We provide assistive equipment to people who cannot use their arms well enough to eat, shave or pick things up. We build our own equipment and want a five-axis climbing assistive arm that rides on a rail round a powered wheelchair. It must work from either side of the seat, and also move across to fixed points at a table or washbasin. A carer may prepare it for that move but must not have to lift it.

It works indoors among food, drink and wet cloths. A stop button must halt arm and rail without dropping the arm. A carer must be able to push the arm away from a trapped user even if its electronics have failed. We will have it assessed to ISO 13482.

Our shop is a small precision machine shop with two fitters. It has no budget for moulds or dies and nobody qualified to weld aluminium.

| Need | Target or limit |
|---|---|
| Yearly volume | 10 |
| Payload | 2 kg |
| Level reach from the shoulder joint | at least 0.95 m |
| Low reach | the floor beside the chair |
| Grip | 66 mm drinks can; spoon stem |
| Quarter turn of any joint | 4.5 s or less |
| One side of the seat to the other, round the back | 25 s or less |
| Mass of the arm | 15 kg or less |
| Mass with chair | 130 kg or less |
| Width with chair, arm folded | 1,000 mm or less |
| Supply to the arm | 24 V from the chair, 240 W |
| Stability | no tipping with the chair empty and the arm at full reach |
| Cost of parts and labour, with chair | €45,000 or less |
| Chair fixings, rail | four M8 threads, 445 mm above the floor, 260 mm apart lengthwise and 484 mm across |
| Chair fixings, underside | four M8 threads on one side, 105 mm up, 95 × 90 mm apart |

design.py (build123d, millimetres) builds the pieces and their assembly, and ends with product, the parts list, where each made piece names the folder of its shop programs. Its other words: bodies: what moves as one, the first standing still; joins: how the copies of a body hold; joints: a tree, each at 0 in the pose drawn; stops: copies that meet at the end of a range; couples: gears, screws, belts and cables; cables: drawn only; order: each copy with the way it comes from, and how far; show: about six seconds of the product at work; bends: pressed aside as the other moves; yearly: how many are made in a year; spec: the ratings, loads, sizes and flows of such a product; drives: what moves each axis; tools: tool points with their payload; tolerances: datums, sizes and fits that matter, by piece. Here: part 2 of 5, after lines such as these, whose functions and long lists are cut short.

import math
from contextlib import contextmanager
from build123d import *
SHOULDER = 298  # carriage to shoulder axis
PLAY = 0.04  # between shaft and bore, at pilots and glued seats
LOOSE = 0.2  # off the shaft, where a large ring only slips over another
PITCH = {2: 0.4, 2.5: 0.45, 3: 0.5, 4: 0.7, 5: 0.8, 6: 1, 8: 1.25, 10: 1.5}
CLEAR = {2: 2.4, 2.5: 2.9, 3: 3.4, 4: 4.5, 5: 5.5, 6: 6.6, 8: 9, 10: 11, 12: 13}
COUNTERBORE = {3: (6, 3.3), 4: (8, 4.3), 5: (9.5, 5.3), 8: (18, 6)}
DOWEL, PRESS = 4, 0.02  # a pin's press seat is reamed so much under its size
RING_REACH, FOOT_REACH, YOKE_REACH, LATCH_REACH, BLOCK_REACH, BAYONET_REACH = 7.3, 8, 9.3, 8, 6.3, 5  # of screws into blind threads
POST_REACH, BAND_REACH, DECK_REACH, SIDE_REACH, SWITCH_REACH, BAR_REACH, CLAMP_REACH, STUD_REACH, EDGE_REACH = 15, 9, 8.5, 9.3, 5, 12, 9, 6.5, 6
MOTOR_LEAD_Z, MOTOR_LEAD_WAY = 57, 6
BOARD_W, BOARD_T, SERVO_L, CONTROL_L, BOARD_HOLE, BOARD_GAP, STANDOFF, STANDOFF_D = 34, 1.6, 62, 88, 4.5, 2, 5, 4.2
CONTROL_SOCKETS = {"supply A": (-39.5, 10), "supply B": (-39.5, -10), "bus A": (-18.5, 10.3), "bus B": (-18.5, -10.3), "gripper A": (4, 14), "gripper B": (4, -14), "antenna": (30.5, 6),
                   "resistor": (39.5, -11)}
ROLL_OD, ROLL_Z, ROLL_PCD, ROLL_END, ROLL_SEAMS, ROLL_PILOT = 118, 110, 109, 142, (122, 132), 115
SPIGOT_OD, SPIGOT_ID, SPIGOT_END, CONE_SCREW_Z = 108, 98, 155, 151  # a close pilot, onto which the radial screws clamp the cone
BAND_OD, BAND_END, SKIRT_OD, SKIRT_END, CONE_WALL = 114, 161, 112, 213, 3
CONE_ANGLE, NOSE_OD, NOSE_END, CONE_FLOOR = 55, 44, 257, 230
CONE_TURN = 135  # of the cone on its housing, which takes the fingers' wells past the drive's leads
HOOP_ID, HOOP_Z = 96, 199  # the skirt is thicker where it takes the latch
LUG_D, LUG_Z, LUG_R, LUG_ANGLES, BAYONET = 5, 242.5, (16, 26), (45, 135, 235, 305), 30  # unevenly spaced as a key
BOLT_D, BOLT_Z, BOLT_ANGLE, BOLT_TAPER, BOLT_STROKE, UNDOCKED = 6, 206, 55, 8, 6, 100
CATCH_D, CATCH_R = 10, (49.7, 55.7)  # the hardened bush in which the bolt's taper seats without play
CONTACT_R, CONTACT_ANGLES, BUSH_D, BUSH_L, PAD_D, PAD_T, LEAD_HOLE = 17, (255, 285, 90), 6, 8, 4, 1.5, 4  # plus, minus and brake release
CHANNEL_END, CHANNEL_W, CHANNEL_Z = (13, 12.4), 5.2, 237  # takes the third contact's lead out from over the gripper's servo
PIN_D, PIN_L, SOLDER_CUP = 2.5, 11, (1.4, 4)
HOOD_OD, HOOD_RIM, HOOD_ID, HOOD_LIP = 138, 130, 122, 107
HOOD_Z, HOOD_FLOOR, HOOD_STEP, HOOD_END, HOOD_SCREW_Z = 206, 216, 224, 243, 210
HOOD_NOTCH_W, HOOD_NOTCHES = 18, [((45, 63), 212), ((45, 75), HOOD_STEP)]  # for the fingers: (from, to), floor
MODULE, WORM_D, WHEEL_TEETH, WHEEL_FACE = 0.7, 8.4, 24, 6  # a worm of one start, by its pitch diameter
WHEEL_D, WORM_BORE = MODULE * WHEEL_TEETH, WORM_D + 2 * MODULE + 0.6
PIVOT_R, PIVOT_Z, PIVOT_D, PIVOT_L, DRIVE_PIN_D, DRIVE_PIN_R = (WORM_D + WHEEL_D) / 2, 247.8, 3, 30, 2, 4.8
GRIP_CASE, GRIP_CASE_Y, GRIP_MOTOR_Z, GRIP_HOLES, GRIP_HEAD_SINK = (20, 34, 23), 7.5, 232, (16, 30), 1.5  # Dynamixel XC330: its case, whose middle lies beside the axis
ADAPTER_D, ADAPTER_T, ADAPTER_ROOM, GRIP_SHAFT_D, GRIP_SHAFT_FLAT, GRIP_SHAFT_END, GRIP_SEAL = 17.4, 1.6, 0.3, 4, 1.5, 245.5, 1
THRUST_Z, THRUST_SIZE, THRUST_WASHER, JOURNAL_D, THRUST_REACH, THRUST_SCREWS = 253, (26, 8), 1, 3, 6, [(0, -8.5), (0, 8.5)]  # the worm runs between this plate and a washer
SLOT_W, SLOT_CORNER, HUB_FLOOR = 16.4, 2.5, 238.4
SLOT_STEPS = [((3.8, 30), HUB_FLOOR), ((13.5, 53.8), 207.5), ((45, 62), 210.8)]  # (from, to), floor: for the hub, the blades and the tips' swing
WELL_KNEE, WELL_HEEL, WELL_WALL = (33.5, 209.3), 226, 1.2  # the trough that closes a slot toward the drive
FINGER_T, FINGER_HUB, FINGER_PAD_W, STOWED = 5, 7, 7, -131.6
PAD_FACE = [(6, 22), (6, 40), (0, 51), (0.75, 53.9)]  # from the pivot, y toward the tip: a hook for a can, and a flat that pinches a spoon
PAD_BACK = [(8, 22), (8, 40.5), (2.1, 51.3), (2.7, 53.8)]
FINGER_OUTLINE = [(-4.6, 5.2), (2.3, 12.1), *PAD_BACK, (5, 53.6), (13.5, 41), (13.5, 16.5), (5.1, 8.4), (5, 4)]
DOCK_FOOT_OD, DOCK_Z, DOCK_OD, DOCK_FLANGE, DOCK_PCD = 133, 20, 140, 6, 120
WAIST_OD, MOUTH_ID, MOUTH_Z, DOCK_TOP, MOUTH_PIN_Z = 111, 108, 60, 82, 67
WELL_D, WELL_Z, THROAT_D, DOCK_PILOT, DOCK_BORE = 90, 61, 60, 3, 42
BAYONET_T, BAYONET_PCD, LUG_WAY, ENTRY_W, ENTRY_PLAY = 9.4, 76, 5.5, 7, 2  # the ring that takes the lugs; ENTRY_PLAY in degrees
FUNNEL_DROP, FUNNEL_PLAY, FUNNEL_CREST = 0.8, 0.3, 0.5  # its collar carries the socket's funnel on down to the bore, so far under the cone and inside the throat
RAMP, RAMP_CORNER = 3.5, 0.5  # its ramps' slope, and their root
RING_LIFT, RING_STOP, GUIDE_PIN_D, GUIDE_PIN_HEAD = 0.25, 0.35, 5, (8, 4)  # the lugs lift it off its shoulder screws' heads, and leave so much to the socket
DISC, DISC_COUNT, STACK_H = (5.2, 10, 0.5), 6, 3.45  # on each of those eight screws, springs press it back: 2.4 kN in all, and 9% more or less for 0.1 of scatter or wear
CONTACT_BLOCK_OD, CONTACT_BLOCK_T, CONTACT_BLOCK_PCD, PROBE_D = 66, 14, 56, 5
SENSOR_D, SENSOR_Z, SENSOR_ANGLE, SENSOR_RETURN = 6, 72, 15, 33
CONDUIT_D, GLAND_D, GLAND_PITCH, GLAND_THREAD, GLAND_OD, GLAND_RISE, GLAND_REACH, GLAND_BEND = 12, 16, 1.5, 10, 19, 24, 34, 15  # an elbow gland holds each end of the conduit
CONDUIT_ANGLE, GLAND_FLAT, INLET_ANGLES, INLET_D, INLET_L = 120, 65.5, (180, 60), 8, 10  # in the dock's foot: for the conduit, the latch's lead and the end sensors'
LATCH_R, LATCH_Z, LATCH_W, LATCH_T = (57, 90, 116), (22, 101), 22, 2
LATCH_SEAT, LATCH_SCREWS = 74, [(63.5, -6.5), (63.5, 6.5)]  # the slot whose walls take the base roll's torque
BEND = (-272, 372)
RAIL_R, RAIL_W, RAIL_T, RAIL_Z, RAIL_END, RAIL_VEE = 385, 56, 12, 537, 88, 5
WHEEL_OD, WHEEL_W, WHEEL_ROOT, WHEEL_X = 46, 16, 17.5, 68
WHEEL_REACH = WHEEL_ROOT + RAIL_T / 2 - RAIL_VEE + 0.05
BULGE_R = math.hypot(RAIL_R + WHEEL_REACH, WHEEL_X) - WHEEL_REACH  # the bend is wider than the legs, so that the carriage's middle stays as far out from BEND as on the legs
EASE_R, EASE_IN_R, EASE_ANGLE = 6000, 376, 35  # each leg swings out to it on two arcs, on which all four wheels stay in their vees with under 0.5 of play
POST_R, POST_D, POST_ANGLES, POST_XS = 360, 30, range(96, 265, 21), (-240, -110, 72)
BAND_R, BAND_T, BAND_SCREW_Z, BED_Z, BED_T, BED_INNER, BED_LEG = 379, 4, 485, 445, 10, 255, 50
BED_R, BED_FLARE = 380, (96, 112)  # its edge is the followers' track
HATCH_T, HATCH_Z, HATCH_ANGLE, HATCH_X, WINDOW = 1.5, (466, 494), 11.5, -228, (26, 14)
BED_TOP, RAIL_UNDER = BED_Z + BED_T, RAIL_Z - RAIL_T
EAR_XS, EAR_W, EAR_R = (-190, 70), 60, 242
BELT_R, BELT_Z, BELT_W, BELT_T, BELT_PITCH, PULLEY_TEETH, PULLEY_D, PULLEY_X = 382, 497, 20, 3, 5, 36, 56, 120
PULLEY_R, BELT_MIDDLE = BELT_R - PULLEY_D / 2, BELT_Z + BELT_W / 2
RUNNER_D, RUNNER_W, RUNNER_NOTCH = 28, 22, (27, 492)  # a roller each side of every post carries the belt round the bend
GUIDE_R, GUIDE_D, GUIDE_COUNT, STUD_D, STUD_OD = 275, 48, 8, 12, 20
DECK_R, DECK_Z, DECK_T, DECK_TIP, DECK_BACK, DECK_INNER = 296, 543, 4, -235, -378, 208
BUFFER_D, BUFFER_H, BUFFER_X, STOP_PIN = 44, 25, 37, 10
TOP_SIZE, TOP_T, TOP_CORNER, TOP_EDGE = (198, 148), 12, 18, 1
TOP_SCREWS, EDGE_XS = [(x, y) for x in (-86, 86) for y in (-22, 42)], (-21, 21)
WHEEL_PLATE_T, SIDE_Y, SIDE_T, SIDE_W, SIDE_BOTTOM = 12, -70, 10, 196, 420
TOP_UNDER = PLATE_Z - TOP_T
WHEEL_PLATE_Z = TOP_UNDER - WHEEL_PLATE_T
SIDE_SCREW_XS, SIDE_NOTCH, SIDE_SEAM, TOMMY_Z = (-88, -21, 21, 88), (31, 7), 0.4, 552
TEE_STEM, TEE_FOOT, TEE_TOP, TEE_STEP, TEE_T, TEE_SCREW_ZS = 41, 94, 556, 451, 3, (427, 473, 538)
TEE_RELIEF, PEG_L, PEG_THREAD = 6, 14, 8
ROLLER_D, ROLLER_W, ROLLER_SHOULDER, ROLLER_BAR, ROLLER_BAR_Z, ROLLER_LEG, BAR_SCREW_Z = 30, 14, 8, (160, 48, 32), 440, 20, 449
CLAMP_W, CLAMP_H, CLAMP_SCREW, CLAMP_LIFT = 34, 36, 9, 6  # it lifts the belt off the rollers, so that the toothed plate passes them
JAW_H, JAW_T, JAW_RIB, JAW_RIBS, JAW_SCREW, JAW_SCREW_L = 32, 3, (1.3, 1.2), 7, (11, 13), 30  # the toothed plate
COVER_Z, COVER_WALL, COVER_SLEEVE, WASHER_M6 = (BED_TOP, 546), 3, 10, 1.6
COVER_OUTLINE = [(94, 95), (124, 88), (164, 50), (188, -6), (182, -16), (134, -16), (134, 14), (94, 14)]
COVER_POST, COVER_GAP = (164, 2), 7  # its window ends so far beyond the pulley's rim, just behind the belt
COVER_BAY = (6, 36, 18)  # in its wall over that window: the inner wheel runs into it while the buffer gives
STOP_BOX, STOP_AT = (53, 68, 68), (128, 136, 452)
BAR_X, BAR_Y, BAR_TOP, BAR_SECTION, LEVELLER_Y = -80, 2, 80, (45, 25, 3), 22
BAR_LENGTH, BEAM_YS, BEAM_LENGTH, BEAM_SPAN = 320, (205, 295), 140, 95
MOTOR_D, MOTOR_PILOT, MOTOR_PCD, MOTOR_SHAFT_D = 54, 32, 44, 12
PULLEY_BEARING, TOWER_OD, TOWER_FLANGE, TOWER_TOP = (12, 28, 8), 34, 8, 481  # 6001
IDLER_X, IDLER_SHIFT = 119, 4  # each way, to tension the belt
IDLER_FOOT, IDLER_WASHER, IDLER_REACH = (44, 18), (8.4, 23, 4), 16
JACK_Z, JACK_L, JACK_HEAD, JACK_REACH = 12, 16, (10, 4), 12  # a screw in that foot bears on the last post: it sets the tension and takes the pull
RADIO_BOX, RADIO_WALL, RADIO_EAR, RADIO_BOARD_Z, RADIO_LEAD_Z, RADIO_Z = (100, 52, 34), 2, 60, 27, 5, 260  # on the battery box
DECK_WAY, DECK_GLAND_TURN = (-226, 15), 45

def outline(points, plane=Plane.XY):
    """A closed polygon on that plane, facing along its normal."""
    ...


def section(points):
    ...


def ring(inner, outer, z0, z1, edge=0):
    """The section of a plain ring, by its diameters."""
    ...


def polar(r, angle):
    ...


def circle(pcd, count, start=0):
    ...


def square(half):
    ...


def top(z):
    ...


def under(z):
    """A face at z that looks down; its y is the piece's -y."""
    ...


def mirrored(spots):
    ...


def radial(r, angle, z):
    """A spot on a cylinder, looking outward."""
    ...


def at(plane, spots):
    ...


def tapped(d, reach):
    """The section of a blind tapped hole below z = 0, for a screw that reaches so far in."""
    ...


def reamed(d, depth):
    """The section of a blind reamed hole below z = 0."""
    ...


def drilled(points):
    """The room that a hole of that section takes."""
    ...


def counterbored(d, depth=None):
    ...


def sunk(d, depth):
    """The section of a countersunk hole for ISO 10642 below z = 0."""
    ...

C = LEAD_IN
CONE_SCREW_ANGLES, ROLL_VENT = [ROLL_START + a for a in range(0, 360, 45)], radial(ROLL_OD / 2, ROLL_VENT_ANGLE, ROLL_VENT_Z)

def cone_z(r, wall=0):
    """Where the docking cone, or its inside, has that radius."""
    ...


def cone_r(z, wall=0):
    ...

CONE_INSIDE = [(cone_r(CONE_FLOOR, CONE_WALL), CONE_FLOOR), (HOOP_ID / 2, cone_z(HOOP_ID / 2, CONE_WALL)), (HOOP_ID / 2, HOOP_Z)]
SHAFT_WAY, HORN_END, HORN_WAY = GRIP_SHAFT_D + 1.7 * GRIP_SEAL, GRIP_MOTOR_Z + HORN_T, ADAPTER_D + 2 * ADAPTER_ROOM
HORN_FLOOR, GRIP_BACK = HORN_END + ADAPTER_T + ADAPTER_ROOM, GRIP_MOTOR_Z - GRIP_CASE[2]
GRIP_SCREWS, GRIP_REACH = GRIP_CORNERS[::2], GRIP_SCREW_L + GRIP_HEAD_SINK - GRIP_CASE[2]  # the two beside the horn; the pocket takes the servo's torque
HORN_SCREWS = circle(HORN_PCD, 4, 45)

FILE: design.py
CONE = [(SPIGOT_OD / 2, ROLL_END, C), (BAND_OD / 2, ROLL_END, 0.3), (BAND_OD / 2, BAND_END), (SKIRT_OD / 2, BAND_END + 1), (SKIRT_OD / 2, SKIRT_END), ((NOSE_OD - 0.1) / 2, cone_z((NOSE_OD - 0.1) / 2)),
        ((NOSE_OD - 0.1) / 2, NOSE_END, 1), (WORM_BORE / 2, NOSE_END), (WORM_BORE / 2, HUB_FLOOR), (SHAFT_WAY / 2, HUB_FLOOR), (SHAFT_WAY / 2, HORN_FLOOR), (HORN_WAY / 2, HORN_FLOOR),
        (HORN_WAY / 2, CONE_FLOOR), *CONE_INSIDE, (SPIGOT_OD / 2, HOOP_Z - 3)]
FINGER_ANGLES = (0, 180)
CONTACT_SPOTS = [polar(CONTACT_R, a) for a in CONTACT_ANGLES]


def finger_frame(angle):
    """At a finger's pivot: x outward, y toward the tip, z along the pin."""
    return Rot(0, 0, angle) * Pos(PIVOT_R, 0, PIVOT_Z) * Rot(90, 0, 0)


def radial_slots(r0, r1, width, angles):
    with BuildSketch(mode=Mode.PRIVATE) as s:
        for a in angles:
            with Locations(polar((r0 + r1) / 2, a)):
                SlotCenterToCenter(r1 - r0, width, rotation=a)
    return s.sketch


def finger_slots(r0, r1, width, count=len(FINGER_ANGLES)):
    with BuildSketch(mode=Mode.PRIVATE) as s:
        with PolarLocations((r0 + r1) / 2, count):
            RectangleRounded(r1 - r0, width, SLOT_CORNER)
    return s.sketch


def thrust_outline(gap=0):
    with BuildSketch(mode=Mode.PRIVATE) as s:
        SlotOverall(THRUST_SIZE[0] + gap, THRUST_SIZE[1] + gap, rotation=90)
    return s.sketch


def servo_outline(gap=0):
    with BuildSketch(mode=Mode.PRIVATE) as s, Locations((0, GRIP_CASE_Y)):
        RectangleRounded(GRIP_CASE[0] + gap, GRIP_CASE[1] + gap, 2.5 + gap / 2)
    return s.sketch


def lead_channel():
    with BuildSketch(mode=Mode.PRIVATE) as s:
        SlotCenterPoint((Vector(CONTACT_SPOTS[2]) + CHANNEL_END) / 2, CHANNEL_END, CHANNEL_W)
    return s.sketch


def make_cone():
    with BuildPart() as p:
        revolve(section(CONE), Axis.Z)
        for span, floor in SLOT_STEPS:
            extrude(Pos(0, 0, floor) * finger_slots(*span, SLOT_W), NOSE_END - floor, dir=(0, 0, 1), mode=Mode.SUBTRACT)
        extrude(Pos(0, 0, THRUST_Z) * thrust_outline(LOOSE), NOSE_END - THRUST_Z, dir=(0, 0, 1), mode=Mode.SUBTRACT)
        extrude(servo_outline(LOOSE), GRIP_MOTOR_Z, dir=(0, 0, 1), mode=Mode.SUBTRACT)
        extrude(lead_channel(), CHANNEL_Z, dir=(0, 0, 1), mode=Mode.SUBTRACT)
        with Locations(*at(under(GRIP_MOTOR_Z), mirrored(GRIP_SCREWS))):
            add(drilled(tapped(2, GRIP_REACH)), mode=Mode.SUBTRACT)
        with Locations(*at(top(THRUST_Z), THRUST_SCREWS)):
            add(drilled(tapped(3, THRUST_REACH)), mode=Mode.SUBTRACT)
        with Locations(*at(top(NOSE_END), CONTACT_SPOTS)):
            CounterBoreHole(LEAD_HOLE / 2, BUSH_D / 2, BUSH_L, NOSE_END - CONE_FLOOR)
        with Locations(*[finger_frame(a) for a in FINGER_ANGLES]):  # right through, so that the pins can be driven out
            Cylinder((PIVOT_D - PRESS) / 2, NOSE_OD, mode=Mode.SUBTRACT)
        with Locations(*[radial(NOSE_OD / 2, a, LUG_Z) for a in LUG_ANGLES]):
            add(drilled(reamed(LUG_D - PRESS, NOSE_OD / 2 - LUG_R[0])), mode=Mode.SUBTRACT)
        with Locations(*[radial(BAND_OD / 2, a, CONE_SCREW_Z) for a in CONE_SCREW_ANGLES]):
            Hole(CLEAR[3] / 2, CONE_WALL + 1)
        with Locations(radial(SKIRT_OD / 2, BOLT_ANGLE, BOLT_Z)):
            Hole((CATCH_D - PRESS) / 2, SKIRT_OD / 2 - CATCH_R[0])
    return p.part


def make_finger_well():
    """Bonded under a finger's slot, it keeps drink and crumbs out of the roll drive."""
    (heel, toe), floor = SLOT_STEPS[1]
    line = [(heel, HUB_FLOOR), (heel, WELL_HEEL), WELL_KNEE, (HOOP_ID / 2, floor), (toe, floor), (toe, HUB_FLOOR)]
    trough = outline(line, Plane.XZ)
    with BuildPart() as p:
        extrude(Face(trough.wire().offset_2d(WELL_WALL, kind=Kind.INTERSECTION)), SLOT_W / 2 + WELL_WALL, both=True)
        revolve(section([(0, CONE_FLOOR), *CONE_INSIDE, (0, HOOP_Z)]), Axis.Z, mode=Mode.INTERSECT)
        extrude(trough, SLOT_W / 2, both=True, mode=Mode.SUBTRACT)
    return p.part


WORM_SHAFT = [(0, HORN_END), (ADAPTER_D / 2, HORN_END, 0.2), (ADAPTER_D / 2, HORN_END + ADAPTER_T), ((GRIP_SHAFT_D - 0.02) / 2, HORN_END + ADAPTER_T),
              ((GRIP_SHAFT_D - 0.02) / 2, GRIP_SHAFT_END, 0.3), (0, GRIP_SHAFT_END)]


def make_worm_shaft():
    """Screwed to the servo's horn; the worm slides on its flat."""
    with BuildPart() as p:
        revolve(section(WORM_SHAFT), Axis.Z)
        with Locations((GRIP_SHAFT_FLAT, 0, HUB_FLOOR)):
            Box(2, GRIP_SHAFT_D, GRIP_SHAFT_END - HUB_FLOOR, align=(Align.MIN, Align.CENTER, Align.MIN), mode=Mode.SUBTRACT)
        with Locations(*at(top(HORN_END + ADAPTER_T), HORN_SCREWS)):
            add(drilled(sunk(2, ADAPTER_T)), mode=Mode.SUBTRACT)
    return p.part


def make_thrust_plate():
    """The worm's journal and shoulder run in it, so that the grip doesn't load the motor's bearing."""
    with BuildPart() as p:
        extrude(Pos(0, 0, THRUST_Z) * thrust_outline(), NOSE_END - THRUST_Z, dir=(0, 0, 1))
        with Locations(top(NOSE_END)):
            Hole(JOURNAL_D / 2)
            with Locations(*THRUST_SCREWS):
                add(drilled(sunk(3, NOSE_END - THRUST_Z)), mode=Mode.SUBTRACT)
    return p.part


CONTACT_BUSH = [(PAD_D / 2, 0), ((BUSH_D - 0.1) / 2, 0), ((BUSH_D - 0.1) / 2, -BUSH_L, 0.3), (PIN_D / 2, -BUSH_L), (PIN_D / 2, -PAD_T), (PAD_D / 2, -PAD_T)]
CONTACT_PIN = [(0, 0), ((PAD_D - 0.1) / 2, 0, 0.2), ((PAD_D - 0.1) / 2, -PAD_T), ((PIN_D - 0.1) / 2, -PAD_T), ((PIN_D - 0.1) / 2, -PIN_L, 0.2), (SOLDER_CUP[0] / 2, -PIN_L),
               (SOLDER_CUP[0] / 2, SOLDER_CUP[1] - PIN_L), (0, SOLDER_CUP[1] + 0.3 * SOLDER_CUP[0] - PIN_L)]


def make_contact_bush():
    with BuildPart() as p:
        revolve(section(CONTACT_BUSH), Axis.Z)
    return p.part


def make_contact_pin():
    """Its lead is soldered into the cup on the bench, goes through the bush ahead of it, and is potted in the hole behind."""
    with BuildPart() as p:
        revolve(section(CONTACT_PIN), Axis.Z)
    return p.part


PIVOT_BORE, FINGER_W = PIVOT_D + 0.1, WHEEL_FACE + 2 * FINGER_T
DRIVE_PINS = circle(2 * DRIVE_PIN_R, 2)


def make_finger_plate():
    with BuildPart() as p:
        with BuildSketch() as s:
            Polygon(*FINGER_OUTLINE[::-1], align=None)
            fillet(s.vertices().group_by(Axis.X)[-1], 5)
            Circle(FINGER_HUB)
        extrude(amount=FINGER_T)
        Hole(PIVOT_BORE / 2)
        with Locations(*DRIVE_PINS):
            Hole((DRIVE_PIN_D - PRESS) / 2)
    return p.part


def finger_pad(width):
    with BuildPart() as p:
        with BuildSketch():
            Polygon(*PAD_BACK, *PAD_FACE[::-1], align=None)
        extrude(amount=width)
    return p.part


def make_finger_pad():
    return finger_pad(FINGER_PAD_W)


def make_thumb_pad():
    return finger_pad(FINGER_W)


HOOD = [((SKIRT_OD + 0.2) / 2, HOOD_Z, 0.5), (HOOD_OD / 2, HOOD_Z, 2), (HOOD_OD / 2, HOOD_STEP, 2), (HOOD_RIM / 2, HOOD_STEP), (HOOD_RIM / 2, HOOD_END, 2), (HOOD_ID / 2, HOOD_END),
        (HOOD_ID / 2, HOOD_FLOOR), (HOOD_LIP / 2, HOOD_FLOOR), (HOOD_LIP / 2, cone_z(HOOD_LIP / 2)), ((SKIRT_OD + 0.2) / 2, cone_z((SKIRT_OD + 0.2) / 2))]
HOOD_SCREW = radial(HOOD_OD / 2, 270, HOOD_SCREW_Z)


def make_hood():
    """The white guard of the free end; it comes off for docking."""
    with BuildPart() as p:
        revolve(section(HOOD), Axis.Z)
        for span, floor in HOOD_NOTCHES:
            extrude(Pos(0, 0, floor) * finger_slots(*span, HOOD_NOTCH_W), HOOD_END - floor, dir=(0, 0, 1), mode=Mode.SUBTRACT)
        with Locations(HOOD_SCREW):
            Hole(4 / 2, (HOOD_OD - SKIRT_OD) / 2 + 1)
    return p.part


# ======== Dock
def docked(angle):
    """Where an angle on the locked cone lies in the dock."""
    return -angle - CONE_TURN


SPIGOT_R = (MOUTH_ID - LOOSE) / 2
DOCK_SOCKET = [(WELL_D / 2, DOCK_Z, C), (DOCK_OD / 2, DOCK_Z, C), (DOCK_OD / 2, DOCK_Z + DOCK_FLANGE, C), (WAIST_OD / 2, DOCK_Z + DOCK_FLANGE), (WAIST_OD / 2, MOUTH_Z), (SPIGOT_R, MOUTH_Z),
               (SPIGOT_R, DOCK_TOP, C), (cone_r(SHOULDER - DOCK_TOP), DOCK_TOP), (THROAT_D / 2, SHOULDER - cone_z(THROAT_D / 2)), (THROAT_D / 2, WELL_Z, C), (WELL_D / 2, WELL_Z)]
DOCK_SCREWS, BAYONET_SCREWS = circle(DOCK_PCD, 6, 30), circle(BAYONET_PCD, 8, SENSOR_ANGLE + 22.5)
LOCKED_ANGLES, LATCH_ANGLE, PROBE_SPOTS = [docked(a) for a in LUG_ANGLES], docked(BOLT_ANGLE), [polar(CONTACT_R, docked(a)) for a in CONTACT_ANGLES]
LUG_WAY_R, LUG_CEILING = (NOSE_OD / 2 - 3, LUG_R[1] - 1), SHOULDER - LUG_Z + LUG_D / 2
MOUTH_PIN_ANGLES, DOG_L, SENSOR_L, SENSOR_THREAD = (-100, 135, 45), 3, 27.5, 14


def make_dock_socket():
    with BuildPart() as p:
        revolve(section(DOCK_SOCKET), Axis.Z)
        with Locations(*at(top(DOCK_Z + DOCK_FLANGE), DOCK_SCREWS)):
            Hole(CLEAR[5] / 2, DOCK_FLANGE)
        with Locations(*at(under(WELL_Z), mirrored(BAYONET_SCREWS))):
            add(drilled(tapped(4, BAYONET_REACH)), mode=Mode.SUBTRACT)
        with Locations(*[radial(SPIGOT_R, a, MOUTH_PIN_Z) for a in MOUTH_PIN_ANGLES]):
            add(drilled(reamed(DOWEL, DOG_L + 1)), mode=Mode.SUBTRACT)
        with Locations(radial(SPIGOT_R, SENSOR_ANGLE, SENSOR_Z)):
            CounterBoreHole((SENSOR_D - PITCH[SENSOR_D]) / 2, SENSOR_D / 2, SENSOR_THREAD, SPIGOT_R - NOSE_OD / 2)
        with Locations(radial(WAIST_OD / 2, SENSOR_ANGLE, SENSOR_RETURN)):
            Hole(SENSOR_D / 2, WAIST_OD / 2 - NOSE_OD / 2)
    return p.part


def funnel_z(r):
    """The height of the bayonet ring's funnel over its ramps."""
    return SHOULDER - cone_z(r) - FUNNEL_DROP - LUG_CEILING


BAYONET_TOP, FUNNEL_R = WELL_Z - RING_STOP - LUG_CEILING, THROAT_D / 2 - FUNNEL_PLAY
BAYONET_Z, CREST_Z, ENTRY_Z = (BAYONET_TOP - BAYONET_T, BAYONET_TOP), funnel_z(FUNNEL_R - FUNNEL_CREST), WELL_Z - LUG_CEILING
BAYONET_RING = [(NOSE_OD / 2, BAYONET_Z[0], C), ((WELL_D - 0.1) / 2, BAYONET_Z[0], C), ((WELL_D - 0.1) / 2, BAYONET_TOP, 0.6), (FUNNEL_R, BAYONET_TOP, RAMP_CORNER), (FUNNEL_R, CREST_Z),
                (FUNNEL_R - FUNNEL_CREST, CREST_Z), (NOSE_OD / 2, funnel_z(NOSE_OD / 2))]
GUIDE_PIN_WAY, STACK_WAY, STACK_DEPTH = GUIDE_PIN_D + 0.3, DISC[1] + 2 * RAMP_CORNER, STACK_H - RING_STOP


def lug_way():
    """The room that a lug sweeps as the cone is turned to lock, on x."""
    with BuildLine(mode=Mode.PRIVATE) as rim:
        arcs = [CenterArc((0, 0), r, 0, BAYONET) for r in (LUG_WAY_R[0], LUG_R[1] + 0.5)]
        Line(arcs[0] @ 0, arcs[1] @ 0)
        Line(arcs[0] @ 1, arcs[1] @ 1)
    return Face(rim.wire().offset_2d(LUG_WAY / 2))


def entry_slots():
    return radial_slots(*LUG_WAY_R, ENTRY_W, [a + BAYONET for a in LOCKED_ANGLES])


def make_bayonet_ring():
    """Hardened; z = 0 is where its ramps bear on the locked lugs. Its funnel leads the nose into the bore, and the slots' bevels the lugs into the slots."""
    with BuildPart() as p:
        revolve(section(BAYONET_RING), Axis.Z)
        extrude(entry_slots(), BAYONET_T, both=True, mode=Mode.SUBTRACT)
        for slot in entry_slots().faces():
            extrude(Pos(0, 0, ENTRY_Z) * slot, CREST_Z, taper=-45, mode=Mode.SUBTRACT)
        with BuildPart(mode=Mode.PRIVATE) as ramp:
            extrude(lug_way(), BAYONET_T, dir=(0, 0, -1))
            fillet(ramp.edges().group_by(Axis.Z)[-1], RAMP_CORNER)
        with Locations(*[Rot(0, 0, a) * Rot(RAMP, 0, 0) for a in LOCKED_ANGLES]):
            add(ramp.part, mode=Mode.SUBTRACT)
        with BuildPart(mode=Mode.PRIVATE) as seat:
            Cylinder(STACK_WAY / 2, STACK_DEPTH, align=(Align.CENTER, Align.CENTER, Align.MAX))
            fillet(seat.edges().group_by(Axis.Z)[0], RAMP_CORNER)
        with Locations(*at(top(BAYONET_TOP), BAYONET_SCREWS)):
            Hole(GUIDE_PIN_WAY / 2, BAYONET_T)
            add(seat.part, mode=Mode.SUBTRACT)
    return p.part


DOCK_MOUTH = ring(MOUTH_ID, DOCK_OD, MOUTH_Z, DOCK_TOP, 0.5)
LATCH_TAPS = [tuple(Vector(spot).rotate(Axis.Z, LATCH_ANGLE))[:2] for spot in LATCH_SCREWS]


def latch_slot():
    return radial_slots(MOUTH_ID / 2 - 2, DOCK_OD / 2 + 2, LATCH_W + 0.1, [LATCH_ANGLE])


def make_dock_mouth():
    """Three dog-point screws hold it: it lifts off to give a driver the socket's screws, and so the contacts."""
    with BuildPart() as p:
        revolve(section(DOCK_MOUTH), Axis.Z)
        with Locations(*[radial(DOCK_OD / 2, a, MOUTH_PIN_Z) for a in MOUTH_PIN_ANGLES]):
            Hole(6 / 2, 20)
        with Locations(radial(DOCK_OD / 2, SENSOR_ANGLE, SENSOR_Z)):
            Hole(CLEAR[SENSOR_D] / 2, 20)
        extrude(Pos(0, 0, LATCH_SEAT) * latch_slot(), DOCK_TOP - LATCH_SEAT, dir=(0, 0, 1), mode=Mode.SUBTRACT)
        with Locations(*at(top(LATCH_SEAT), LATCH_TAPS)):
            add(drilled(tapped(4, LATCH_REACH)), mode=Mode.SUBTRACT)
    return p.part


PLATE_BORE = 50
DOCK_FOOT = [(DOCK_BORE / 2, -DOCK_PILOT, C), ((PLATE_BORE - PLAY) / 2, -DOCK_PILOT, C), ((PLATE_BORE - PLAY) / 2, 0), (DOCK_FOOT_OD / 2, 0, C), (DOCK_FOOT_OD / 2, DOCK_Z, C),
             ((WELL_D - PLAY) / 2, DOCK_Z), ((WELL_D - PLAY) / 2, DOCK_Z + DOCK_PILOT, C), (DOCK_BORE / 2, DOCK_Z + DOCK_PILOT, C)]
BLOCK_SCREWS, BLOCK_Z = circle(CONTACT_BLOCK_PCD, 2, 90), DOCK_Z + DOCK_PILOT
GLAND_SEAT, GLAND_TAP = radial(GLAND_FLAT, CONDUIT_ANGLE, DOCK_Z / 2), GLAND_THREAD + 2 * GLAND_PITCH
INLETS, INLET_DEPTH = [radial(DOCK_FOOT_OD / 2, a, DOCK_Z / 2) for a in INLET_ANGLES], (DOCK_FOOT_OD - DOCK_BORE) / 2 + 3


def make_dock_foot():
    with BuildPart() as p:
        revolve(section(DOCK_FOOT), Axis.Z)
        with Locations(*at(top(DOCK_Z), DOCK_SCREWS)):
            Hole(CLEAR[5] / 2, DOCK_Z)
        with Locations(*at(top(BLOCK_Z), BLOCK_SCREWS)):
            add(drilled(tapped(4, BLOCK_REACH)), mode=Mode.SUBTRACT)
        with Locations(GLAND_SEAT):
            Box(DOCK_Z, 2 * DOCK_Z, DOCK_Z, align=(Align.CENTER, Align.CENTER, Align.MIN), mode=Mode.SUBTRACT)
            CounterBoreHole((GLAND_D - GLAND_PITCH) / 2, GLAND_D / 2, GLAND_TAP, INLET_DEPTH)
        with Locations(*INLETS):
            Hole(INLET_D / 2, INLET_DEPTH)
    return p.part


BLOCK_TOP = BLOCK_Z + CONTACT_BLOCK_T
CONTACT_BLOCK = ring(0, CONTACT_BLOCK_OD, BLOCK_Z, BLOCK_TOP, 0.5)


def sensor_slot():
    """For the seat sensor's lead."""
    return radial_slots(0, CONTACT_BLOCK_OD / 2, SENSOR_D + 1, [SENSOR_ANGLE])


def make_contact_block():
    with BuildPart() as p:
        revolve(section(CONTACT_BLOCK), Axis.Z)
        with Locations(top(BLOCK_TOP)):
            with Locations(*BLOCK_SCREWS):
                counterbored(4)
            with Locations(*PROBE_SPOTS):
                Hole(PROBE_D / 2)
        extrude(sensor_slot(), WELL_Z, dir=(0, 0, 1), mode=Mode.SUBTRACT)
    return p.part

def bent_strip(points, thickness, width):
    """A strip along that middle line in the XZ plane, with bends of one thickness inside."""
    with BuildPart(mode=Mode.PRIVATE) as p:
        with BuildSketch(Plane.XZ):
            with BuildLine():
                FilletPolyline(*points, radius=1.5 * thickness)
            trace(line_width=thickness)
        extrude(amount=width / 2, both=True)
    return p.part


LATCH_LINE = [(LATCH_R[0], LATCH_Z[1] - LATCH_T / 2), (LATCH_R[2] - LATCH_T / 2, LATCH_Z[1] - LATCH_T / 2), (LATCH_R[2] - LATCH_T / 2, LATCH_Z[0] + LATCH_T / 2), (LATCH_R[1], LATCH_Z[0] + LATCH_T / 2)]


def make_latch_bracket():
    with BuildPart() as p:
        add(bent_strip(LATCH_LINE, LATCH_T, LATCH_W))
        with Locations(*at(top(LATCH_Z[1]), LATCH_SCREWS)):
            Hole(CLEAR[4] / 2, LATCH_T)
    return p.part


# ======== Rail and carriage; the rail's pieces are built about the middle of its bend
STRAIGHT = RAIL_END - BEND[0]
LEG_POSTS = [x - BEND[0] for x in POST_XS]
BEND_POSTS = [polar(POST_R, a) for a in POST_ANGLES]
POST_SPOTS = BEND_POSTS + [(x, side * POST_R) for side in (-1, 1) for x in LEG_POSTS]
GUIDE_SPOTS = [polar(GUIDE_R, 270 - 180 * k / (GUIDE_COUNT - 1)) for k in range(GUIDE_COUNT)]
RUNNER_ANGLES = [a + side * POST_ANGLES.step / 4 for a in POST_ANGLES for side in (-1, 1)]
RUNNER_SPOTS = [polar(BELT_R - RUNNER_D / 2, a) for a in RUNNER_ANGLES]
PULLEY_AT, IDLER_AT = (PULLEY_X - BEND[0], -PULLEY_R), (IDLER_X - BEND[0], BELT_R - GUIDE_D / 2)
EAR_SCREWS = [(x - BEND[0], side * EAR_R) for side in (-1, 1) for x in EAR_XS]
RAIL_MIDDLE = RAIL_R - RAIL_W / 2
BUFFER_SPOTS = [(BUFFER_X - BEND[0], side * RAIL_MIDDLE) for side in (-1, 1)]


def from_bend(spot):
    return spot[0] - BEND[0], spot[1] - BEND[1]


def track(r, end=STRAIGHT):
    """The edges of a U that runs beside the rail's outer edge, with its legs at y = -r and r, and their ends at x = end."""
    wider = r - RAIL_R
    tight = Vector(polar(BULGE_R - EASE_IN_R, 270 - EASE_ANGLE))
    wide = Vector(tight.X + math.sqrt((EASE_R + EASE_IN_R) ** 2 - (tight.Y + RAIL_R + EASE_R) ** 2), -RAIL_R - EASE_R)
    near = [(wide.X, -r), tuple(tight + (wide - tight).normalized() * (EASE_IN_R + wider))[:2], polar(BULGE_R + wider, 270 - EASE_ANGLE)]
    with BuildLine(mode=Mode.PRIVATE) as line:
        last = Line((end, -r), near[0])
        for spot in near[1:] + mirrored(near[::-1]):
            last = TangentArc(last @ 1, spot, tangent=last % 1)
        Line(last @ 1, (end, r))
    return line.edges()


def wheel_pair(r):
    """Two places on the carriage, r from the chair's middle, so far apart that their wheels bear in the bend as they do on the legs."""
    half = math.sqrt((r + BULGE_R - RAIL_R) ** 2 - r ** 2)
    return [(x, BEND[1] - r) for x in (-half, half)]


WHEEL_SPOTS = wheel_pair(RAIL_R + WHEEL_REACH) + wheel_pair(RAIL_R - RAIL_W - WHEEL_REACH)  # they take the arm's 75 Nm with 0.8 kN each
FOLLOWER_SPOTS = wheel_pair(BED_R + ROLLER_D / 2 + 0.05)  # they only steady the side plate


def rail_outline(end=STRAIGHT):
    with BuildSketch(mode=Mode.PRIVATE) as s:
        with BuildLine():
            add(track(RAIL_R, end) + track(RAIL_R - RAIL_W, end))
            for side in (-1, 1):
                Line((end, side * RAIL_R), (end, side * (RAIL_R - RAIL_W)))
        make_face()
    return s.sketch


def make_rail():
    """In one piece, so that the wheels cross no joint."""
    with BuildPart() as p:
        extrude(rail_outline(), RAIL_T, dir=(0, 0, 1))
        chamfer([e for e in p.edges().filter_by(Plane.XY) if e.center().X < STRAIGHT - 1], RAIL_VEE)
        with Locations(*POST_SPOTS):
            Hole(CLEAR[8] / 2)
        with Locations(*BUFFER_SPOTS):
            Hole(8 / 2)
        with Locations(*at(under(0), mirrored(RUNNER_SPOTS))):
            add(drilled(tapped(5, STUD_REACH)), mode=Mode.SUBTRACT)
    return p.part


POST_H = RAIL_UNDER - BED_TOP
POST = ring(0, POST_D, 0, POST_H, 0.5)


def make_post():
    with BuildPart() as p:
        revolve(section(POST), Axis.Z)
        with Locations(top(POST_H), under(0)):
            add(drilled(tapped(8, POST_REACH)), mode=Mode.SUBTRACT)
        with Locations(radial(POST_D / 2, 0, BAND_SCREW_Z - BED_TOP)):
            add(drilled(tapped(6, BAND_REACH)), mode=Mode.SUBTRACT)
    return p.part


def post_frames():
    """Each post's place on the bed, with x toward the band."""
    return [Pos(*spot) * Rot(0, 0, a) for spot, a in zip(POST_SPOTS, [*POST_ANGLES, *[-90] * len(POST_XS), *[90] * len(POST_XS)])]


def make_band():
    with BuildPart() as p:
        with BuildSketch():
            with BuildLine():
                bend = CenterArc((0, 0), BAND_R - BAND_T / 2, 90, 180)
                for end in (0, 1):
                    Line(bend @ end, bend @ end + (STRAIGHT, 0))
            trace(line_width=BAND_T)
        extrude(amount=POST_H)
        with Locations(*[f * radial(POST_D / 2 + BAND_T + 1, 0, BAND_SCREW_Z - BED_TOP) for f in post_frames()]):
            Hole(CLEAR[6] / 2, BAND_T + 2)
        with Locations(*[Rot(0, 0, a) * Pos(BAND_R, 0, RUNNER_NOTCH[1] - BED_TOP) for a in RUNNER_ANGLES]):
            Box(4 * BAND_T, RUNNER_NOTCH[0], POST_H, align=(Align.CENTER, Align.CENTER, Align.MIN), mode=Mode.SUBTRACT)
        with Locations((0, -BAND_R, WINDOW_Z)):
            Box(WINDOW[0], 4 * BAND_T, WINDOW[1], mode=Mode.SUBTRACT)
    return p.part


WINDOW_Z, HATCH_POSTS = sum(HATCH_Z) / 2 - 2 - BED_TOP, (len(POST_ANGLES) - 1, len(POST_ANGLES))


def make_hatch():
    """Over the band's inspection window, on the screws of two posts."""
    with BuildPart() as p:
        with BuildSketch(top(HATCH_Z[0] - BED_TOP)):
            with BuildLine():
                bend = CenterArc((0, 0), BAND_R + HATCH_T / 2, 270 - HATCH_ANGLE, HATCH_ANGLE)
                Line(bend @ 1, bend @ 1 + (HATCH_X - BEND[0], 0))
            trace(line_width=HATCH_T)
        extrude(amount=HATCH_Z[1] - HATCH_Z[0])
        with Locations(*[post_frames()[k] * radial(POST_D / 2 + BAND_T + HATCH_T + 1, 0, BAND_SCREW_Z - BED_TOP) for k in HATCH_POSTS]):
            Hole(CLEAR[6] / 2, HATCH_T + 2)
    return p.part


STOP_FOOT_SCREWS = [(STOP_AT[0] - 24, STOP_AT[1] + y) for y in (-24, -2)]
EAR_TIP, MOTOR_WAY = EAR_R - 14, MOTOR_PILOT + 0.4
COVER_POSTS = [from_bend(COVER_POST), *mirrored([from_bend(COVER_POST)])]
BED_HOLES = [*POST_SPOTS, *GUIDE_SPOTS, *EAR_SCREWS, *COVER_POSTS]


def make_bed():
    """Carries rail, belt and deck, and is bolted to the chair's seat rails."""
    nose = [from_bend(spot) for spot in ((BED_FLARE[0], BEND[1] - BED_R), (BED_FLARE[1], COVER_OUTLINE[4][1]), *COVER_OUTLINE[4:0:-1], (STOP_AT[0] - 2, COVER_OUTLINE[0][1]))]
    ears = [x - BEND[0] for x in EAR_XS]
    leg = [*nose, (nose[-1][0], -EAR_TIP), (ears[1] - EAR_W / 2, -EAR_TIP), (ears[1] - EAR_W / 2, BED_LEG - BAND_R), (ears[0] + EAR_W / 2, BED_LEG - BAND_R),
           (ears[0] + EAR_W / 2, -EAR_TIP), (ears[0] - EAR_W / 2, -EAR_TIP), (ears[0] - EAR_W / 2, -BED_INNER), (0, -BED_INNER)]
    with BuildPart() as p:
        with BuildSketch() as s:
            with BuildLine():
                add(track(BED_R, nose[0][0]))
                Polyline(leg)
                Polyline(mirrored(leg))
                CenterArc((0, 0), BED_INNER, 90, 180)
            make_face()
            fillet(s.vertices().filter_by(lambda v: v.X > 1 and (v.X > STRAIGHT or abs(v.Y) < BAND_R)), 5)
            with Locations(IDLER_AT):
                SlotCenterToCenter(2 * IDLER_SHIFT, CLEAR[8], mode=Mode.SUBTRACT)
        extrude(amount=BED_T)
        with Locations(*BED_HOLES):
            Hole(CLEAR[8] / 2)
        with Locations(PULLEY_AT):
            Hole(MOTOR_WAY / 2)
            with PolarLocations(MOTOR_PCD / 2, 4, 45):
                Hole(CLEAR[5] / 2)
        with Locations(*map(from_bend, STOP_FOOT_SCREWS)):
            Hole(5 / 2)
    return p.part


TOWER_SEAT = TOWER_TOP - PULLEY_BEARING[2]
BEARING_TOWER = [(PULLEY_BEARING[1] / 2 - 2, BED_TOP, C), (MOTOR_D / 2, BED_TOP, 0.5), (MOTOR_D / 2, BED_TOP + TOWER_FLANGE, 0.5), (TOWER_OD / 2, BED_TOP + TOWER_FLANGE), (TOWER_OD / 2, TOWER_TOP, 0.5),
                 ((PULLEY_BEARING[1] + PLAY) / 2, TOWER_TOP, C), ((PULLEY_BEARING[1] + PLAY) / 2, TOWER_SEAT), (PULLEY_BEARING[1] / 2 - 2, TOWER_SEAT)]


def make_bearing_tower():
    # Takes the belt's pull just under the pulley, off the motor's own bearings
    with BuildPart() as p:
        revolve(section(BEARING_TOWER), Axis.Z)
        with Locations(top(BED_TOP + TOWER_FLANGE)), PolarLocations(MOTOR_PCD / 2, 4, 45):
            Hole(CLEAR[5] / 2, TOWER_FLANGE)
    return p.part


STUD_H, GUIDE_Z, GUIDE_SEAT = DECK_Z - BED_TOP, BELT_Z - 2 - BED_TOP, BELT_MIDDLE - PULLEY_BEARING[2] / 2 - BED_TOP
GUIDE_BORE, GUIDE_LIP, GUIDE_TOP = PULLEY_BEARING[1] - 0.08, GUIDE_SEAT + PULLEY_BEARING[2], GUIDE_Z + BELT_W + 4  # each roller is pressed onto a 6001
STUD_SHOULDER, JOURNAL_R = [(STUD_OD / 2, GUIDE_SEAT, 2), ((STUD_D - PLAY) / 2, GUIDE_SEAT)], (STUD_D - PLAY) / 2
GUIDE_STUD = [(0, 0), (STUD_OD / 2, 0, 0.5), *STUD_SHOULDER, (JOURNAL_R, STUD_H, 0.5), (0, STUD_H)]  # it carries the deck too
IDLER_STUD = [(0, 0), (IDLER_FOOT[0] / 2, 0, 0.5), (IDLER_FOOT[0] / 2, IDLER_FOOT[1], 0.5), (STUD_OD / 2, IDLER_FOOT[1]), *STUD_SHOULDER, (JOURNAL_R, GUIDE_TOP, 0.5), (0, GUIDE_TOP)]
JACK = radial(IDLER_FOOT[0] / 2, 180, JACK_Z)
GUIDE_ROLLER = [(GUIDE_BORE / 2, GUIDE_Z, 0.5), (GUIDE_D / 2 + 3, GUIDE_Z), (GUIDE_D / 2 + 3, GUIDE_Z + 1.8), (GUIDE_D / 2, GUIDE_Z + 1.8), (GUIDE_D / 2, GUIDE_TOP, 1),
                (PULLEY_BEARING[1] / 2 - 2, GUIDE_TOP), (PULLEY_BEARING[1] / 2 - 2, GUIDE_LIP), (GUIDE_BORE / 2, GUIDE_LIP)]


def make_guide_stud():
    with BuildPart() as p:
        revolve(section(GUIDE_STUD), Axis.Z)
        with Locations(under(0)):
            add(drilled(tapped(8, POST_REACH)), mode=Mode.SUBTRACT)
        with Locations(top(STUD_H)):
            add(drilled(tapped(4, DECK_REACH)), mode=Mode.SUBTRACT)
    return p.part


def make_idler_stud():
    with BuildPart() as p:
        revolve(section(IDLER_STUD), Axis.Z)
        with Locations(under(0)):
            add(drilled(tapped(8, IDLER_REACH)), mode=Mode.SUBTRACT)
        with Locations(JACK):
            add(drilled(tapped(6, JACK_REACH)), mode=Mode.SUBTRACT)
    return p.part


def make_guide_roller():
    with BuildPart() as p:
        revolve(section(GUIDE_ROLLER), Axis.Z)
    return p.part


DECK_WAY_D = GLAND_D + 0.5


def make_deck():
    leg, tip = DECK_R - DECK_INNER, DECK_TIP - BEND[0]
    with BuildPart() as p:
        with BuildSketch() as s:
            Circle(DECK_R)
            Rectangle(2 * DECK_R, 2 * DECK_R, align=(Align.MAX, Align.CENTER), mode=Mode.INTERSECT)
            with Locations(*[(0, side * (DECK_R - leg / 2)) for side in (-1, 1)]):
                Rectangle(tip, leg, align=(Align.MIN, Align.CENTER))
            with Locations((DECK_BACK - BEND[0], 0)):
                RectangleRounded(DECK_R, 2 * DECK_INNER, 15, align=(Align.MIN, Align.CENTER), mode=Mode.SUBTRACT)
            fillet(s.vertices().group_by(Axis.X)[-1], tip - 2)
        extrude(amount=DECK_T)
        with Locations(*at(top(DECK_T), GUIDE_SPOTS)):
            add(drilled(sunk(4, DECK_T)), mode=Mode.SUBTRACT)
        with Locations(DECK_WAY):
            Hole(DECK_WAY_D / 2)
    return p.part


def make_end_cover():
    """Over the belt's drive pulley; the belt runs in under its skirt."""
    bay_z = RAIL_Z - (RAIL_T + COVER_BAY[2]) / 2
    with BuildPart() as p:
        with BuildSketch(top(COVER_Z[0])) as plan:
            Polygon(*COVER_OUTLINE[::-1], align=None)
            fillet(plan.vertices().filter_by(lambda v: v.X > 120 and v.Y > 40), 50)
            fillet(plan.vertices().filter_by(lambda v: v.X > 180), 8)
        extrude(amount=COVER_Z[1] - COVER_Z[0])
        chamfer(p.edges().group_by(Axis.Z)[-1], 1.5)
        with BuildSketch(top(COVER_Z[0])):
            add(Face(plan.sketch_local.wire().offset_2d(-COVER_WALL, kind=Kind.INTERSECTION)))
        extrude(amount=COVER_Z[1] - COVER_Z[0] - COVER_WALL, mode=Mode.SUBTRACT)
        with Locations((COVER_OUTLINE[0][0], WHEEL_SPOTS[-1][1], bay_z)):
            Box(COVER_BAY[0] + COVER_WALL, COVER_BAY[1] + 2 * COVER_WALL, COVER_Z[1] - COVER_WALL - bay_z, align=(Align.MIN, Align.CENTER, Align.MIN))
            Box(*COVER_BAY, align=(Align.MIN, Align.CENTER, Align.MIN), mode=Mode.SUBTRACT)
        with Locations((PULLEY_X + PULLEY_D / 2 + 5, BEND[1] - PULLEY_R + 16, BELT_Z + BELT_W + 5)):
            Box(100, 100, 100, align=(Align.MAX, Align.MAX, Align.MAX), mode=Mode.SUBTRACT)
        with Locations((COVER_OUTLINE[0][0], BEND[1] - PULLEY_R + PULLEY_D / 2 + COVER_GAP, BELT_Z + BELT_W + 5)):
            Box(16, 40, 100, align=(Align.CENTER, Align.MAX, Align.MAX), mode=Mode.SUBTRACT)
        with Locations(Pos(*COVER_POST) * radial(POST_D / 2 + COVER_WALL, -90, BAND_SCREW_Z)):
            Hole(COVER_SLEEVE / 2, COVER_WALL)
    return p.part


def make_idler_cover():
    with BuildPart() as p:
        add(mirror(make_end_cover(), Plane.XZ, mode=Mode.PRIVATE))
    return p.part


RADIO_BOSSES, RADIO_EARS = [(side * (CONTROL_L / 2 - BOARD_HOLE), 0) for side in (-1, 1)], [(-RADIO_EAR, 0), (RADIO_EAR, 0)]
RADIO_WAY = Pos((CONTROL_SOCKETS["supply B"][0] + CONTROL_SOCKETS["bus B"][0]) / 2, RADIO_WALL - RADIO_BOX[1] / 2, RADIO_LEAD_Z) * Rot(90, 0, 0)
RADIO_EAR_T, INSERT = 3, (4, 4)


def make_radio_box():
    """Holds the chair's own control board; the battery box closes its back."""
    boss = RADIO_BOX[2] - RADIO_WALL - RADIO_BOARD_Z
    with BuildPart() as p:
        with BuildSketch():
            RectangleRounded(*RADIO_BOX[:2], 5)
        extrude(amount=RADIO_BOX[2])
        chamfer(p.edges().group_by(Axis.Z)[-1], 1)
        with BuildSketch():
            SlotCenterToCenter(2 * RADIO_EAR, 16)
        extrude(amount=RADIO_EAR_T)
        with BuildSketch():
            RectangleRounded(RADIO_BOX[0] - 2 * RADIO_WALL, RADIO_BOX[1] - 2 * RADIO_WALL, 3)
        extrude(amount=RADIO_BOX[2] - RADIO_WALL, mode=Mode.SUBTRACT)
        with Locations(*at(under(RADIO_BOARD_Z), RADIO_BOSSES)):
            Cylinder(INSERT[0], boss, align=(Align.CENTER, Align.CENTER, Align.MAX))
            Hole(INSERT[0] / 2, boss)
        with Locations(*RADIO_EARS):
            Hole(CLEAR[5] / 2)
        with Locations(RADIO_WAY * Pos(0, 0, RADIO_WALL)):
            Hole(MOTOR_LEAD_WAY / 2, RADIO_WALL)
    return p.part


STOP_T, STOP_W, STOP_HOLE_Z = 3, 44, 24
STOP_MIDDLE = sum(y for x, y in STOP_FOOT_SCREWS) / 2
STOP_LINE = [(-34, STOP_T / 2), (-STOP_T / 2, STOP_T / 2), (-STOP_T / 2, STOP_HOLE_Z + 9)]
STOP_HOLE_YS = [y - STOP_MIDDLE for x, y in STOP_FOOT_SCREWS]


def make_stop_bracket():
    with BuildPart() as p:
        add(bent_strip(STOP_LINE, STOP_T, STOP_W))
        with Locations(*[(x - STOP_AT[0], y - STOP_MIDDLE, STOP_T) for x, y in STOP_FOOT_SCREWS]):
            Hole(CLEAR[5] / 2, STOP_T)
        with Locations(*[Pos(0, y, STOP_HOLE_Z) * Rot(0, 90, 0) for y in STOP_HOLE_YS]):
            Hole(CLEAR[5] / 2, STOP_T)
    return p.part


EDGE_TAPS = [Pos(x, -TOP_SIZE[1] / 2, -TOP_T / 2) * Rot(90, 0, 0) for x in EDGE_XS]  # for a cover over the side plate


def make_top_plate():
    with BuildPart() as p:
        with BuildSketch():
            RectangleRounded(*TOP_SIZE, TOP_CORNER)
        extrude(amount=-TOP_T)
        chamfer(p.edges().group_by(Axis.Z)[-1], TOP_EDGE)
        Hole(PLATE_BORE / 2, DOCK_PILOT + 1)
        with Locations(*DOCK_SCREWS):
            Hole(5 / 2)
        with Locations(*TOP_SCREWS):
            add(drilled(sunk(5, TOP_T)), mode=Mode.SUBTRACT)
        with Locations(*EDGE_TAPS):
            add(drilled(tapped(4, EDGE_REACH)), mode=Mode.SUBTRACT)
    return p.part


STOP_PIN_AT = (0, BEND[1] - RAIL_MIDDLE)
WHEEL_PLATE_Y, SWITCH_YS = (SIDE_Y + SIDE_T, TOP_SIZE[1] / 2), (-48, -34)
SIDE_TAPS = [Pos(x, WHEEL_PLATE_Y[0], WHEEL_PLATE_T / 2) * Rot(90, 0, 0) for x in SIDE_SCREW_XS]
SWITCH_TAPS = [Pos(side * SIDE_W / 2, y, WHEEL_PLATE_T / 2) * Rot(0, side * 90, 0) for side in (-1, 1) for y in SWITCH_YS]


def make_wheel_plate():
    with BuildPart() as p:
        with BuildSketch() as s:
            with Locations((0, WHEEL_PLATE_Y[0])):
                Rectangle(SIDE_W, WHEEL_PLATE_Y[1] - WHEEL_PLATE_Y[0], align=(Align.CENTER, Align.MIN))
            fillet(s.vertices().group_by(Axis.Y)[-1], TOP_CORNER)
        extrude(amount=WHEEL_PLATE_T)
        with Locations(*WHEEL_SPOTS):
            Hole(10 / 2)
        with Locations(*TOP_SCREWS):
            Hole(5 / 2)
        with Locations(STOP_PIN_AT):
            Hole((STOP_PIN - PRESS) / 2)
        with Locations(*SIDE_TAPS):
            add(drilled(tapped(5, SIDE_REACH)), mode=Mode.SUBTRACT)
        with Locations(*SWITCH_TAPS):
            add(drilled(tapped(3, SWITCH_REACH)), mode=Mode.SUBTRACT)
    return p.part


TEE_SEAT = (0.8, 10)  # the gap round the tee, and how far its seat runs out below
SEAM_Z = TEE_TOP + TEE_SEAT[0] + 1
TEE_SCREWS = [(0, z) for z in TEE_SCREW_ZS]
SIDE_SCREWS = [(x, WHEEL_PLATE_Z + WHEEL_PLATE_T / 2) for x in SIDE_SCREW_XS]
BAR_SCREWS = [(x, BAR_SCREW_Z) for x in (-WHEEL_X, WHEEL_X)]
CLAMP_SCREWS = [(x, BELT_MIDDLE) for x in (-CLAMP_SCREW, CLAMP_SCREW)]


def tee_outline(gap=0, run_out=0):
    """The inverted T on the side plate; x along the rail, y is the height."""
    half = [(TEE_FOOT / 2 + gap, SIDE_BOTTOM - run_out), (TEE_FOOT / 2 + gap, TEE_STEP + gap), (TEE_STEM / 2 + gap, TEE_STEP + gap), (TEE_STEM / 2 + gap, TEE_TOP + gap)]
    with BuildSketch(mode=Mode.PRIVATE) as s:
        Polygon(*half, *[(-x, y) for x, y in half[::-1]], align=None)
        fillet(s.vertices().filter_by(lambda v: v.Y > SIDE_BOTTOM), 3.5)
        with Locations(*[(side * (TEE_FOOT if gap else TEE_STEM) / 2, TEE_STEP) for side in (-1, 1)]):  # the tee's inside corners are relieved, and those of its seat
            Circle(TEE_RELIEF / 2, mode=Mode.ADD if gap else Mode.SUBTRACT)
    return s.sketch


def side_notches():
    """For the tommy bar that turns the wheels' eccentric bushes."""
    width, depth = SIDE_NOTCH
    with BuildSketch(mode=Mode.PRIVATE) as s:
        for x in (-WHEEL_X, WHEEL_X):
            with BuildLine():
                arc = ThreePointArc((x - width / 2, TEE_TOP), (x, TEE_TOP - depth), (x + width / 2, TEE_TOP))
                Line(arc @ 1, arc @ 0)
            make_face()
        fillet(s.vertices(), 1.6)
    return s.sketch


def make_side_plate():
    with BuildPart() as p:
        with BuildSketch():
            with Locations((0, SIDE_BOTTOM)):
                Rectangle(SIDE_W, TOP_UNDER - SIDE_BOTTOM, align=(Align.CENTER, Align.MIN))
            add(side_notches(), mode=Mode.SUBTRACT)
        extrude(amount=SIDE_T)
        with BuildSketch(Plane.YZ), Locations((SEAM_Z, SIDE_T)):
            RegularPolygon(SIDE_SEAM, 4)
        extrude(amount=SIDE_W / 2, both=True, mode=Mode.SUBTRACT)
        extrude(Pos(0, 0, SIDE_T) * tee_outline(*TEE_SEAT), TEE_T, dir=(0, 0, -1), mode=Mode.SUBTRACT)
        with Locations(top(SIDE_T)):
            with Locations(*SIDE_SCREWS):
                counterbored(5)
            with Locations(*BAR_SCREWS):
                counterbored(8)
            with Locations(*TEE_SCREWS):
                Hole(4 / 2)
        with Locations(*at(top(SIDE_T - TEE_T), CLAMP_SCREWS)):
            add(drilled(sunk(5, SIDE_T - TEE_T)), mode=Mode.SUBTRACT)
    return p.part


def make_tee_plate():
    with BuildPart() as p:
        extrude(tee_outline(), TEE_T, dir=(0, 0, 1))
        with Locations(*TEE_SCREWS):
            Hole(CLEAR[4] / 2)
    return p.part


SIDE_INNER, ROLLER_Z = SIDE_Y + SIDE_T, BED_Z + BED_T / 2
SHELF_Z = ROLLER_Z + ROLLER_SHOULDER
FOLLOWER_TAPS = [(x, y - SIDE_INNER) for x, y in FOLLOWER_SPOTS]


def make_roller_bar():
    """Both followers hang from its shelf; z is the height."""
    length, depth, height = ROLLER_BAR
    with BuildPart() as p:
        with Locations((0, 0, ROLLER_BAR_Z)):
            Box(length, depth, height, align=(Align.CENTER, Align.MIN, Align.MIN))
        with Locations((0, ROLLER_LEG, SHELF_Z)):
            Box(length, depth, height, align=(Align.CENTER, Align.MIN, Align.MAX), mode=Mode.SUBTRACT)
        with Locations(*at(top(ROLLER_BAR_Z + height), FOLLOWER_TAPS)):
            Hole(8 / 2, height)
        with Locations(*[Pos(x, 0, z) * Rot(90, 0, 0) for x, z in BAR_SCREWS]):
            add(drilled(tapped(8, BAR_REACH)), mode=Mode.SUBTRACT)
    return p.part


JAW_Y, SQUEEZE = BEND[1] - BELT_R - CLAMP_LIFT, 0.2  # the belt's toothed side in the clamp, and how far the screws press the belt together
CLAMP_L = JAW_Y - BELT_T + SQUEEZE - SIDE_INNER
JAW_SCREWS = [(x * JAW_SCREW[0], y * JAW_SCREW[1]) for x, y in square(1)]
JAW_SEAT = JAW_Y + JAW_T - JAW_SCREW_L - SIDE_INNER  # of the screws' heads in the block
RIB_XS = [BELT_PITCH * (k - (JAW_RIBS - 1) / 2) for k in range(JAW_RIBS)]


def make_belt_clamp():
    """Four screws, above and below the belt, draw the toothed plate against it."""
    with BuildPart() as p:
        Box(CLAMP_W, CLAMP_L, CLAMP_H, align=(Align.CENTER, Align.MIN, Align.CENTER))
        with Locations(Plane.XZ):
            with Locations(*[(x, 0) for x, _ in CLAMP_SCREWS]):
                add(drilled(tapped(5, CLAMP_REACH)), mode=Mode.SUBTRACT)
            with Locations(*JAW_SCREWS):
                CounterBoreHole(CLEAR[3] / 2, COUNTERBORE[3][0] / 2, JAW_SEAT)
    return p.part


def make_clamp_plate():
    """Seven ribs lie between the teeth of the AT5 belt: 57 N each at the peak pull."""
    with BuildPart() as p:
        Box(CLAMP_W, JAW_H, JAW_T, align=(Align.CENTER, Align.CENTER, Align.MAX))
        with Locations(*[(x, 0) for x in RIB_XS]):
            Box(JAW_RIB[0], BELT_W, JAW_RIB[1], align=(Align.CENTER, Align.CENTER, Align.MIN))
        with Locations(*JAW_SCREWS):
            Hole(3 / 2, JAW_T)
    return p.part


def box_tube(length, holes):
    """Stabiliser tube along x, standing on z = 0, with upright holes (x, d)."""
    width, height, wall = BAR_SECTION
    with BuildPart() as p:
        with BuildSketch(Plane.YZ), Locations((0, height / 2)):
            Rectangle(width, height)
            Rectangle(width - 2 * wall, height - 2 * wall, mode=Mode.SUBTRACT)
        extrude(amount=length)
        for x, d in holes:
            with Locations((x, 0)):
                Hole(d / 2)
    return p.part


BAR_HOLES = [(LEVELLER_Y - BAR_Y, CLEAR[12])] + [(y - BAR_Y, CLEAR[8]) for y in BEAM_YS]
BEAM_HOLES = [(BAR_SECTION[0] / 2 + x, CLEAR[8]) for x in (0, BEAM_SPAN)]


def make_stabiliser_bar():
    return box_tube(BAR_LENGTH, BAR_HOLES)


def make_stabiliser_beam():
    return box_tube(BEAM_LENGTH, BEAM_HOLES)


# ======== Bought parts
HEADS = {"ISO4762": {2: (3.8, 2, 1.5), 2.5: (4.5, 2.5, 2), 3: (5.5, 3, 2.5), 4: (7, 4, 3), 5: (8.5, 5, 4), 8: (13, 8, 6)},  # across, high, key
         "ISO7380": {3: (5.7, 1.65, 2), 4: (7.6, 2.2, 2.5), 5: (9.5, 2.75, 3), 6: (10.5, 3.3, 4), 8: (14, 4.4, 5)},
         "ISO10642": {2: (4.48, 1.24, 1.3), 3: (6.72, 1.86, 2), 4: (8.96, 2.48, 2.5), 5: (11.2, 3.1, 3), 6: (13.44, 3.72, 4)},
         "ISO4026": {2: (2, 2, 0.9), 4: (4, 5, 2), 6: (6, 5, 3)}}
SCREW_NAMES = {"ISO4762": "Cap screw", "ISO7380": "Button screw", "ISO10642": "Countersunk screw", "ISO4026": "Set screw"}


def turned(*sections):
    with BuildPart() as p:
        for points in sections:
            revolve(section(points), Axis.Z)
    return p.part


def screw(standard, d, length):
    across, high, key = HEADS[standard][d]
    head = {"ISO4762": [(d / 2, 0), (across / 2, 0), (across / 2, high, 0.1 * d), (0, high)],
            "ISO7380": [(d / 2, 0), (across / 2, 0), (across / 2, 0.15 * high), (0.46 * across, 0.4 * high), (0.2 * across + 0.3, high), (0, high)],
            "ISO10642": [(d / 2, -high), (across / 2, 0), (0, 0)], "ISO4026": [(d / 2, 0), (0, 0)]}[standard]
    with BuildPart() as p:
        revolve(section([(0, -length), (d / 2, -length, min(0.12 * d, 0.6)), *head]), Axis.Z)
        with BuildSketch(top(head[-1][1])):
            RegularPolygon(key / 2, 6, major_radius=False)
        extrude(amount=-0.6 * high, mode=Mode.SUBTRACT)
    return p.part


DOG_SCREW_L = 16


def make_dog_screw():
    with BuildPart() as p:
        add(screw("ISO4026", 6, DOG_SCREW_L - DOG_L))
        revolve(section(ring(0, DOWEL - PLAY, -DOG_SCREW_L, DOG_L - DOG_SCREW_L + 1, 0.3)), Axis.Z)
    return p.part


def hexagon(across, high, bore=0, shank=None):
    """A nut or spacer on z = 0; a shank (d, length) hangs below it."""
    with BuildPart() as p:
        with BuildSketch():
            RegularPolygon(across / 2, 6, major_radius=False)
        extrude(amount=high)
        if bore:
            with Locations(top(high)):
                Hole(bore / 2, high / 2 if shank else high)
        if shank:
            revolve(section([(0, -shank[1]), (shank[0] / 2, -shank[1], 0.1 * shank[0]), (shank[0] / 2, 0), (0, 0)]), Axis.Z)
    return p.part


NUT_H, GLAND_NUT = 10.8, (20, 5)
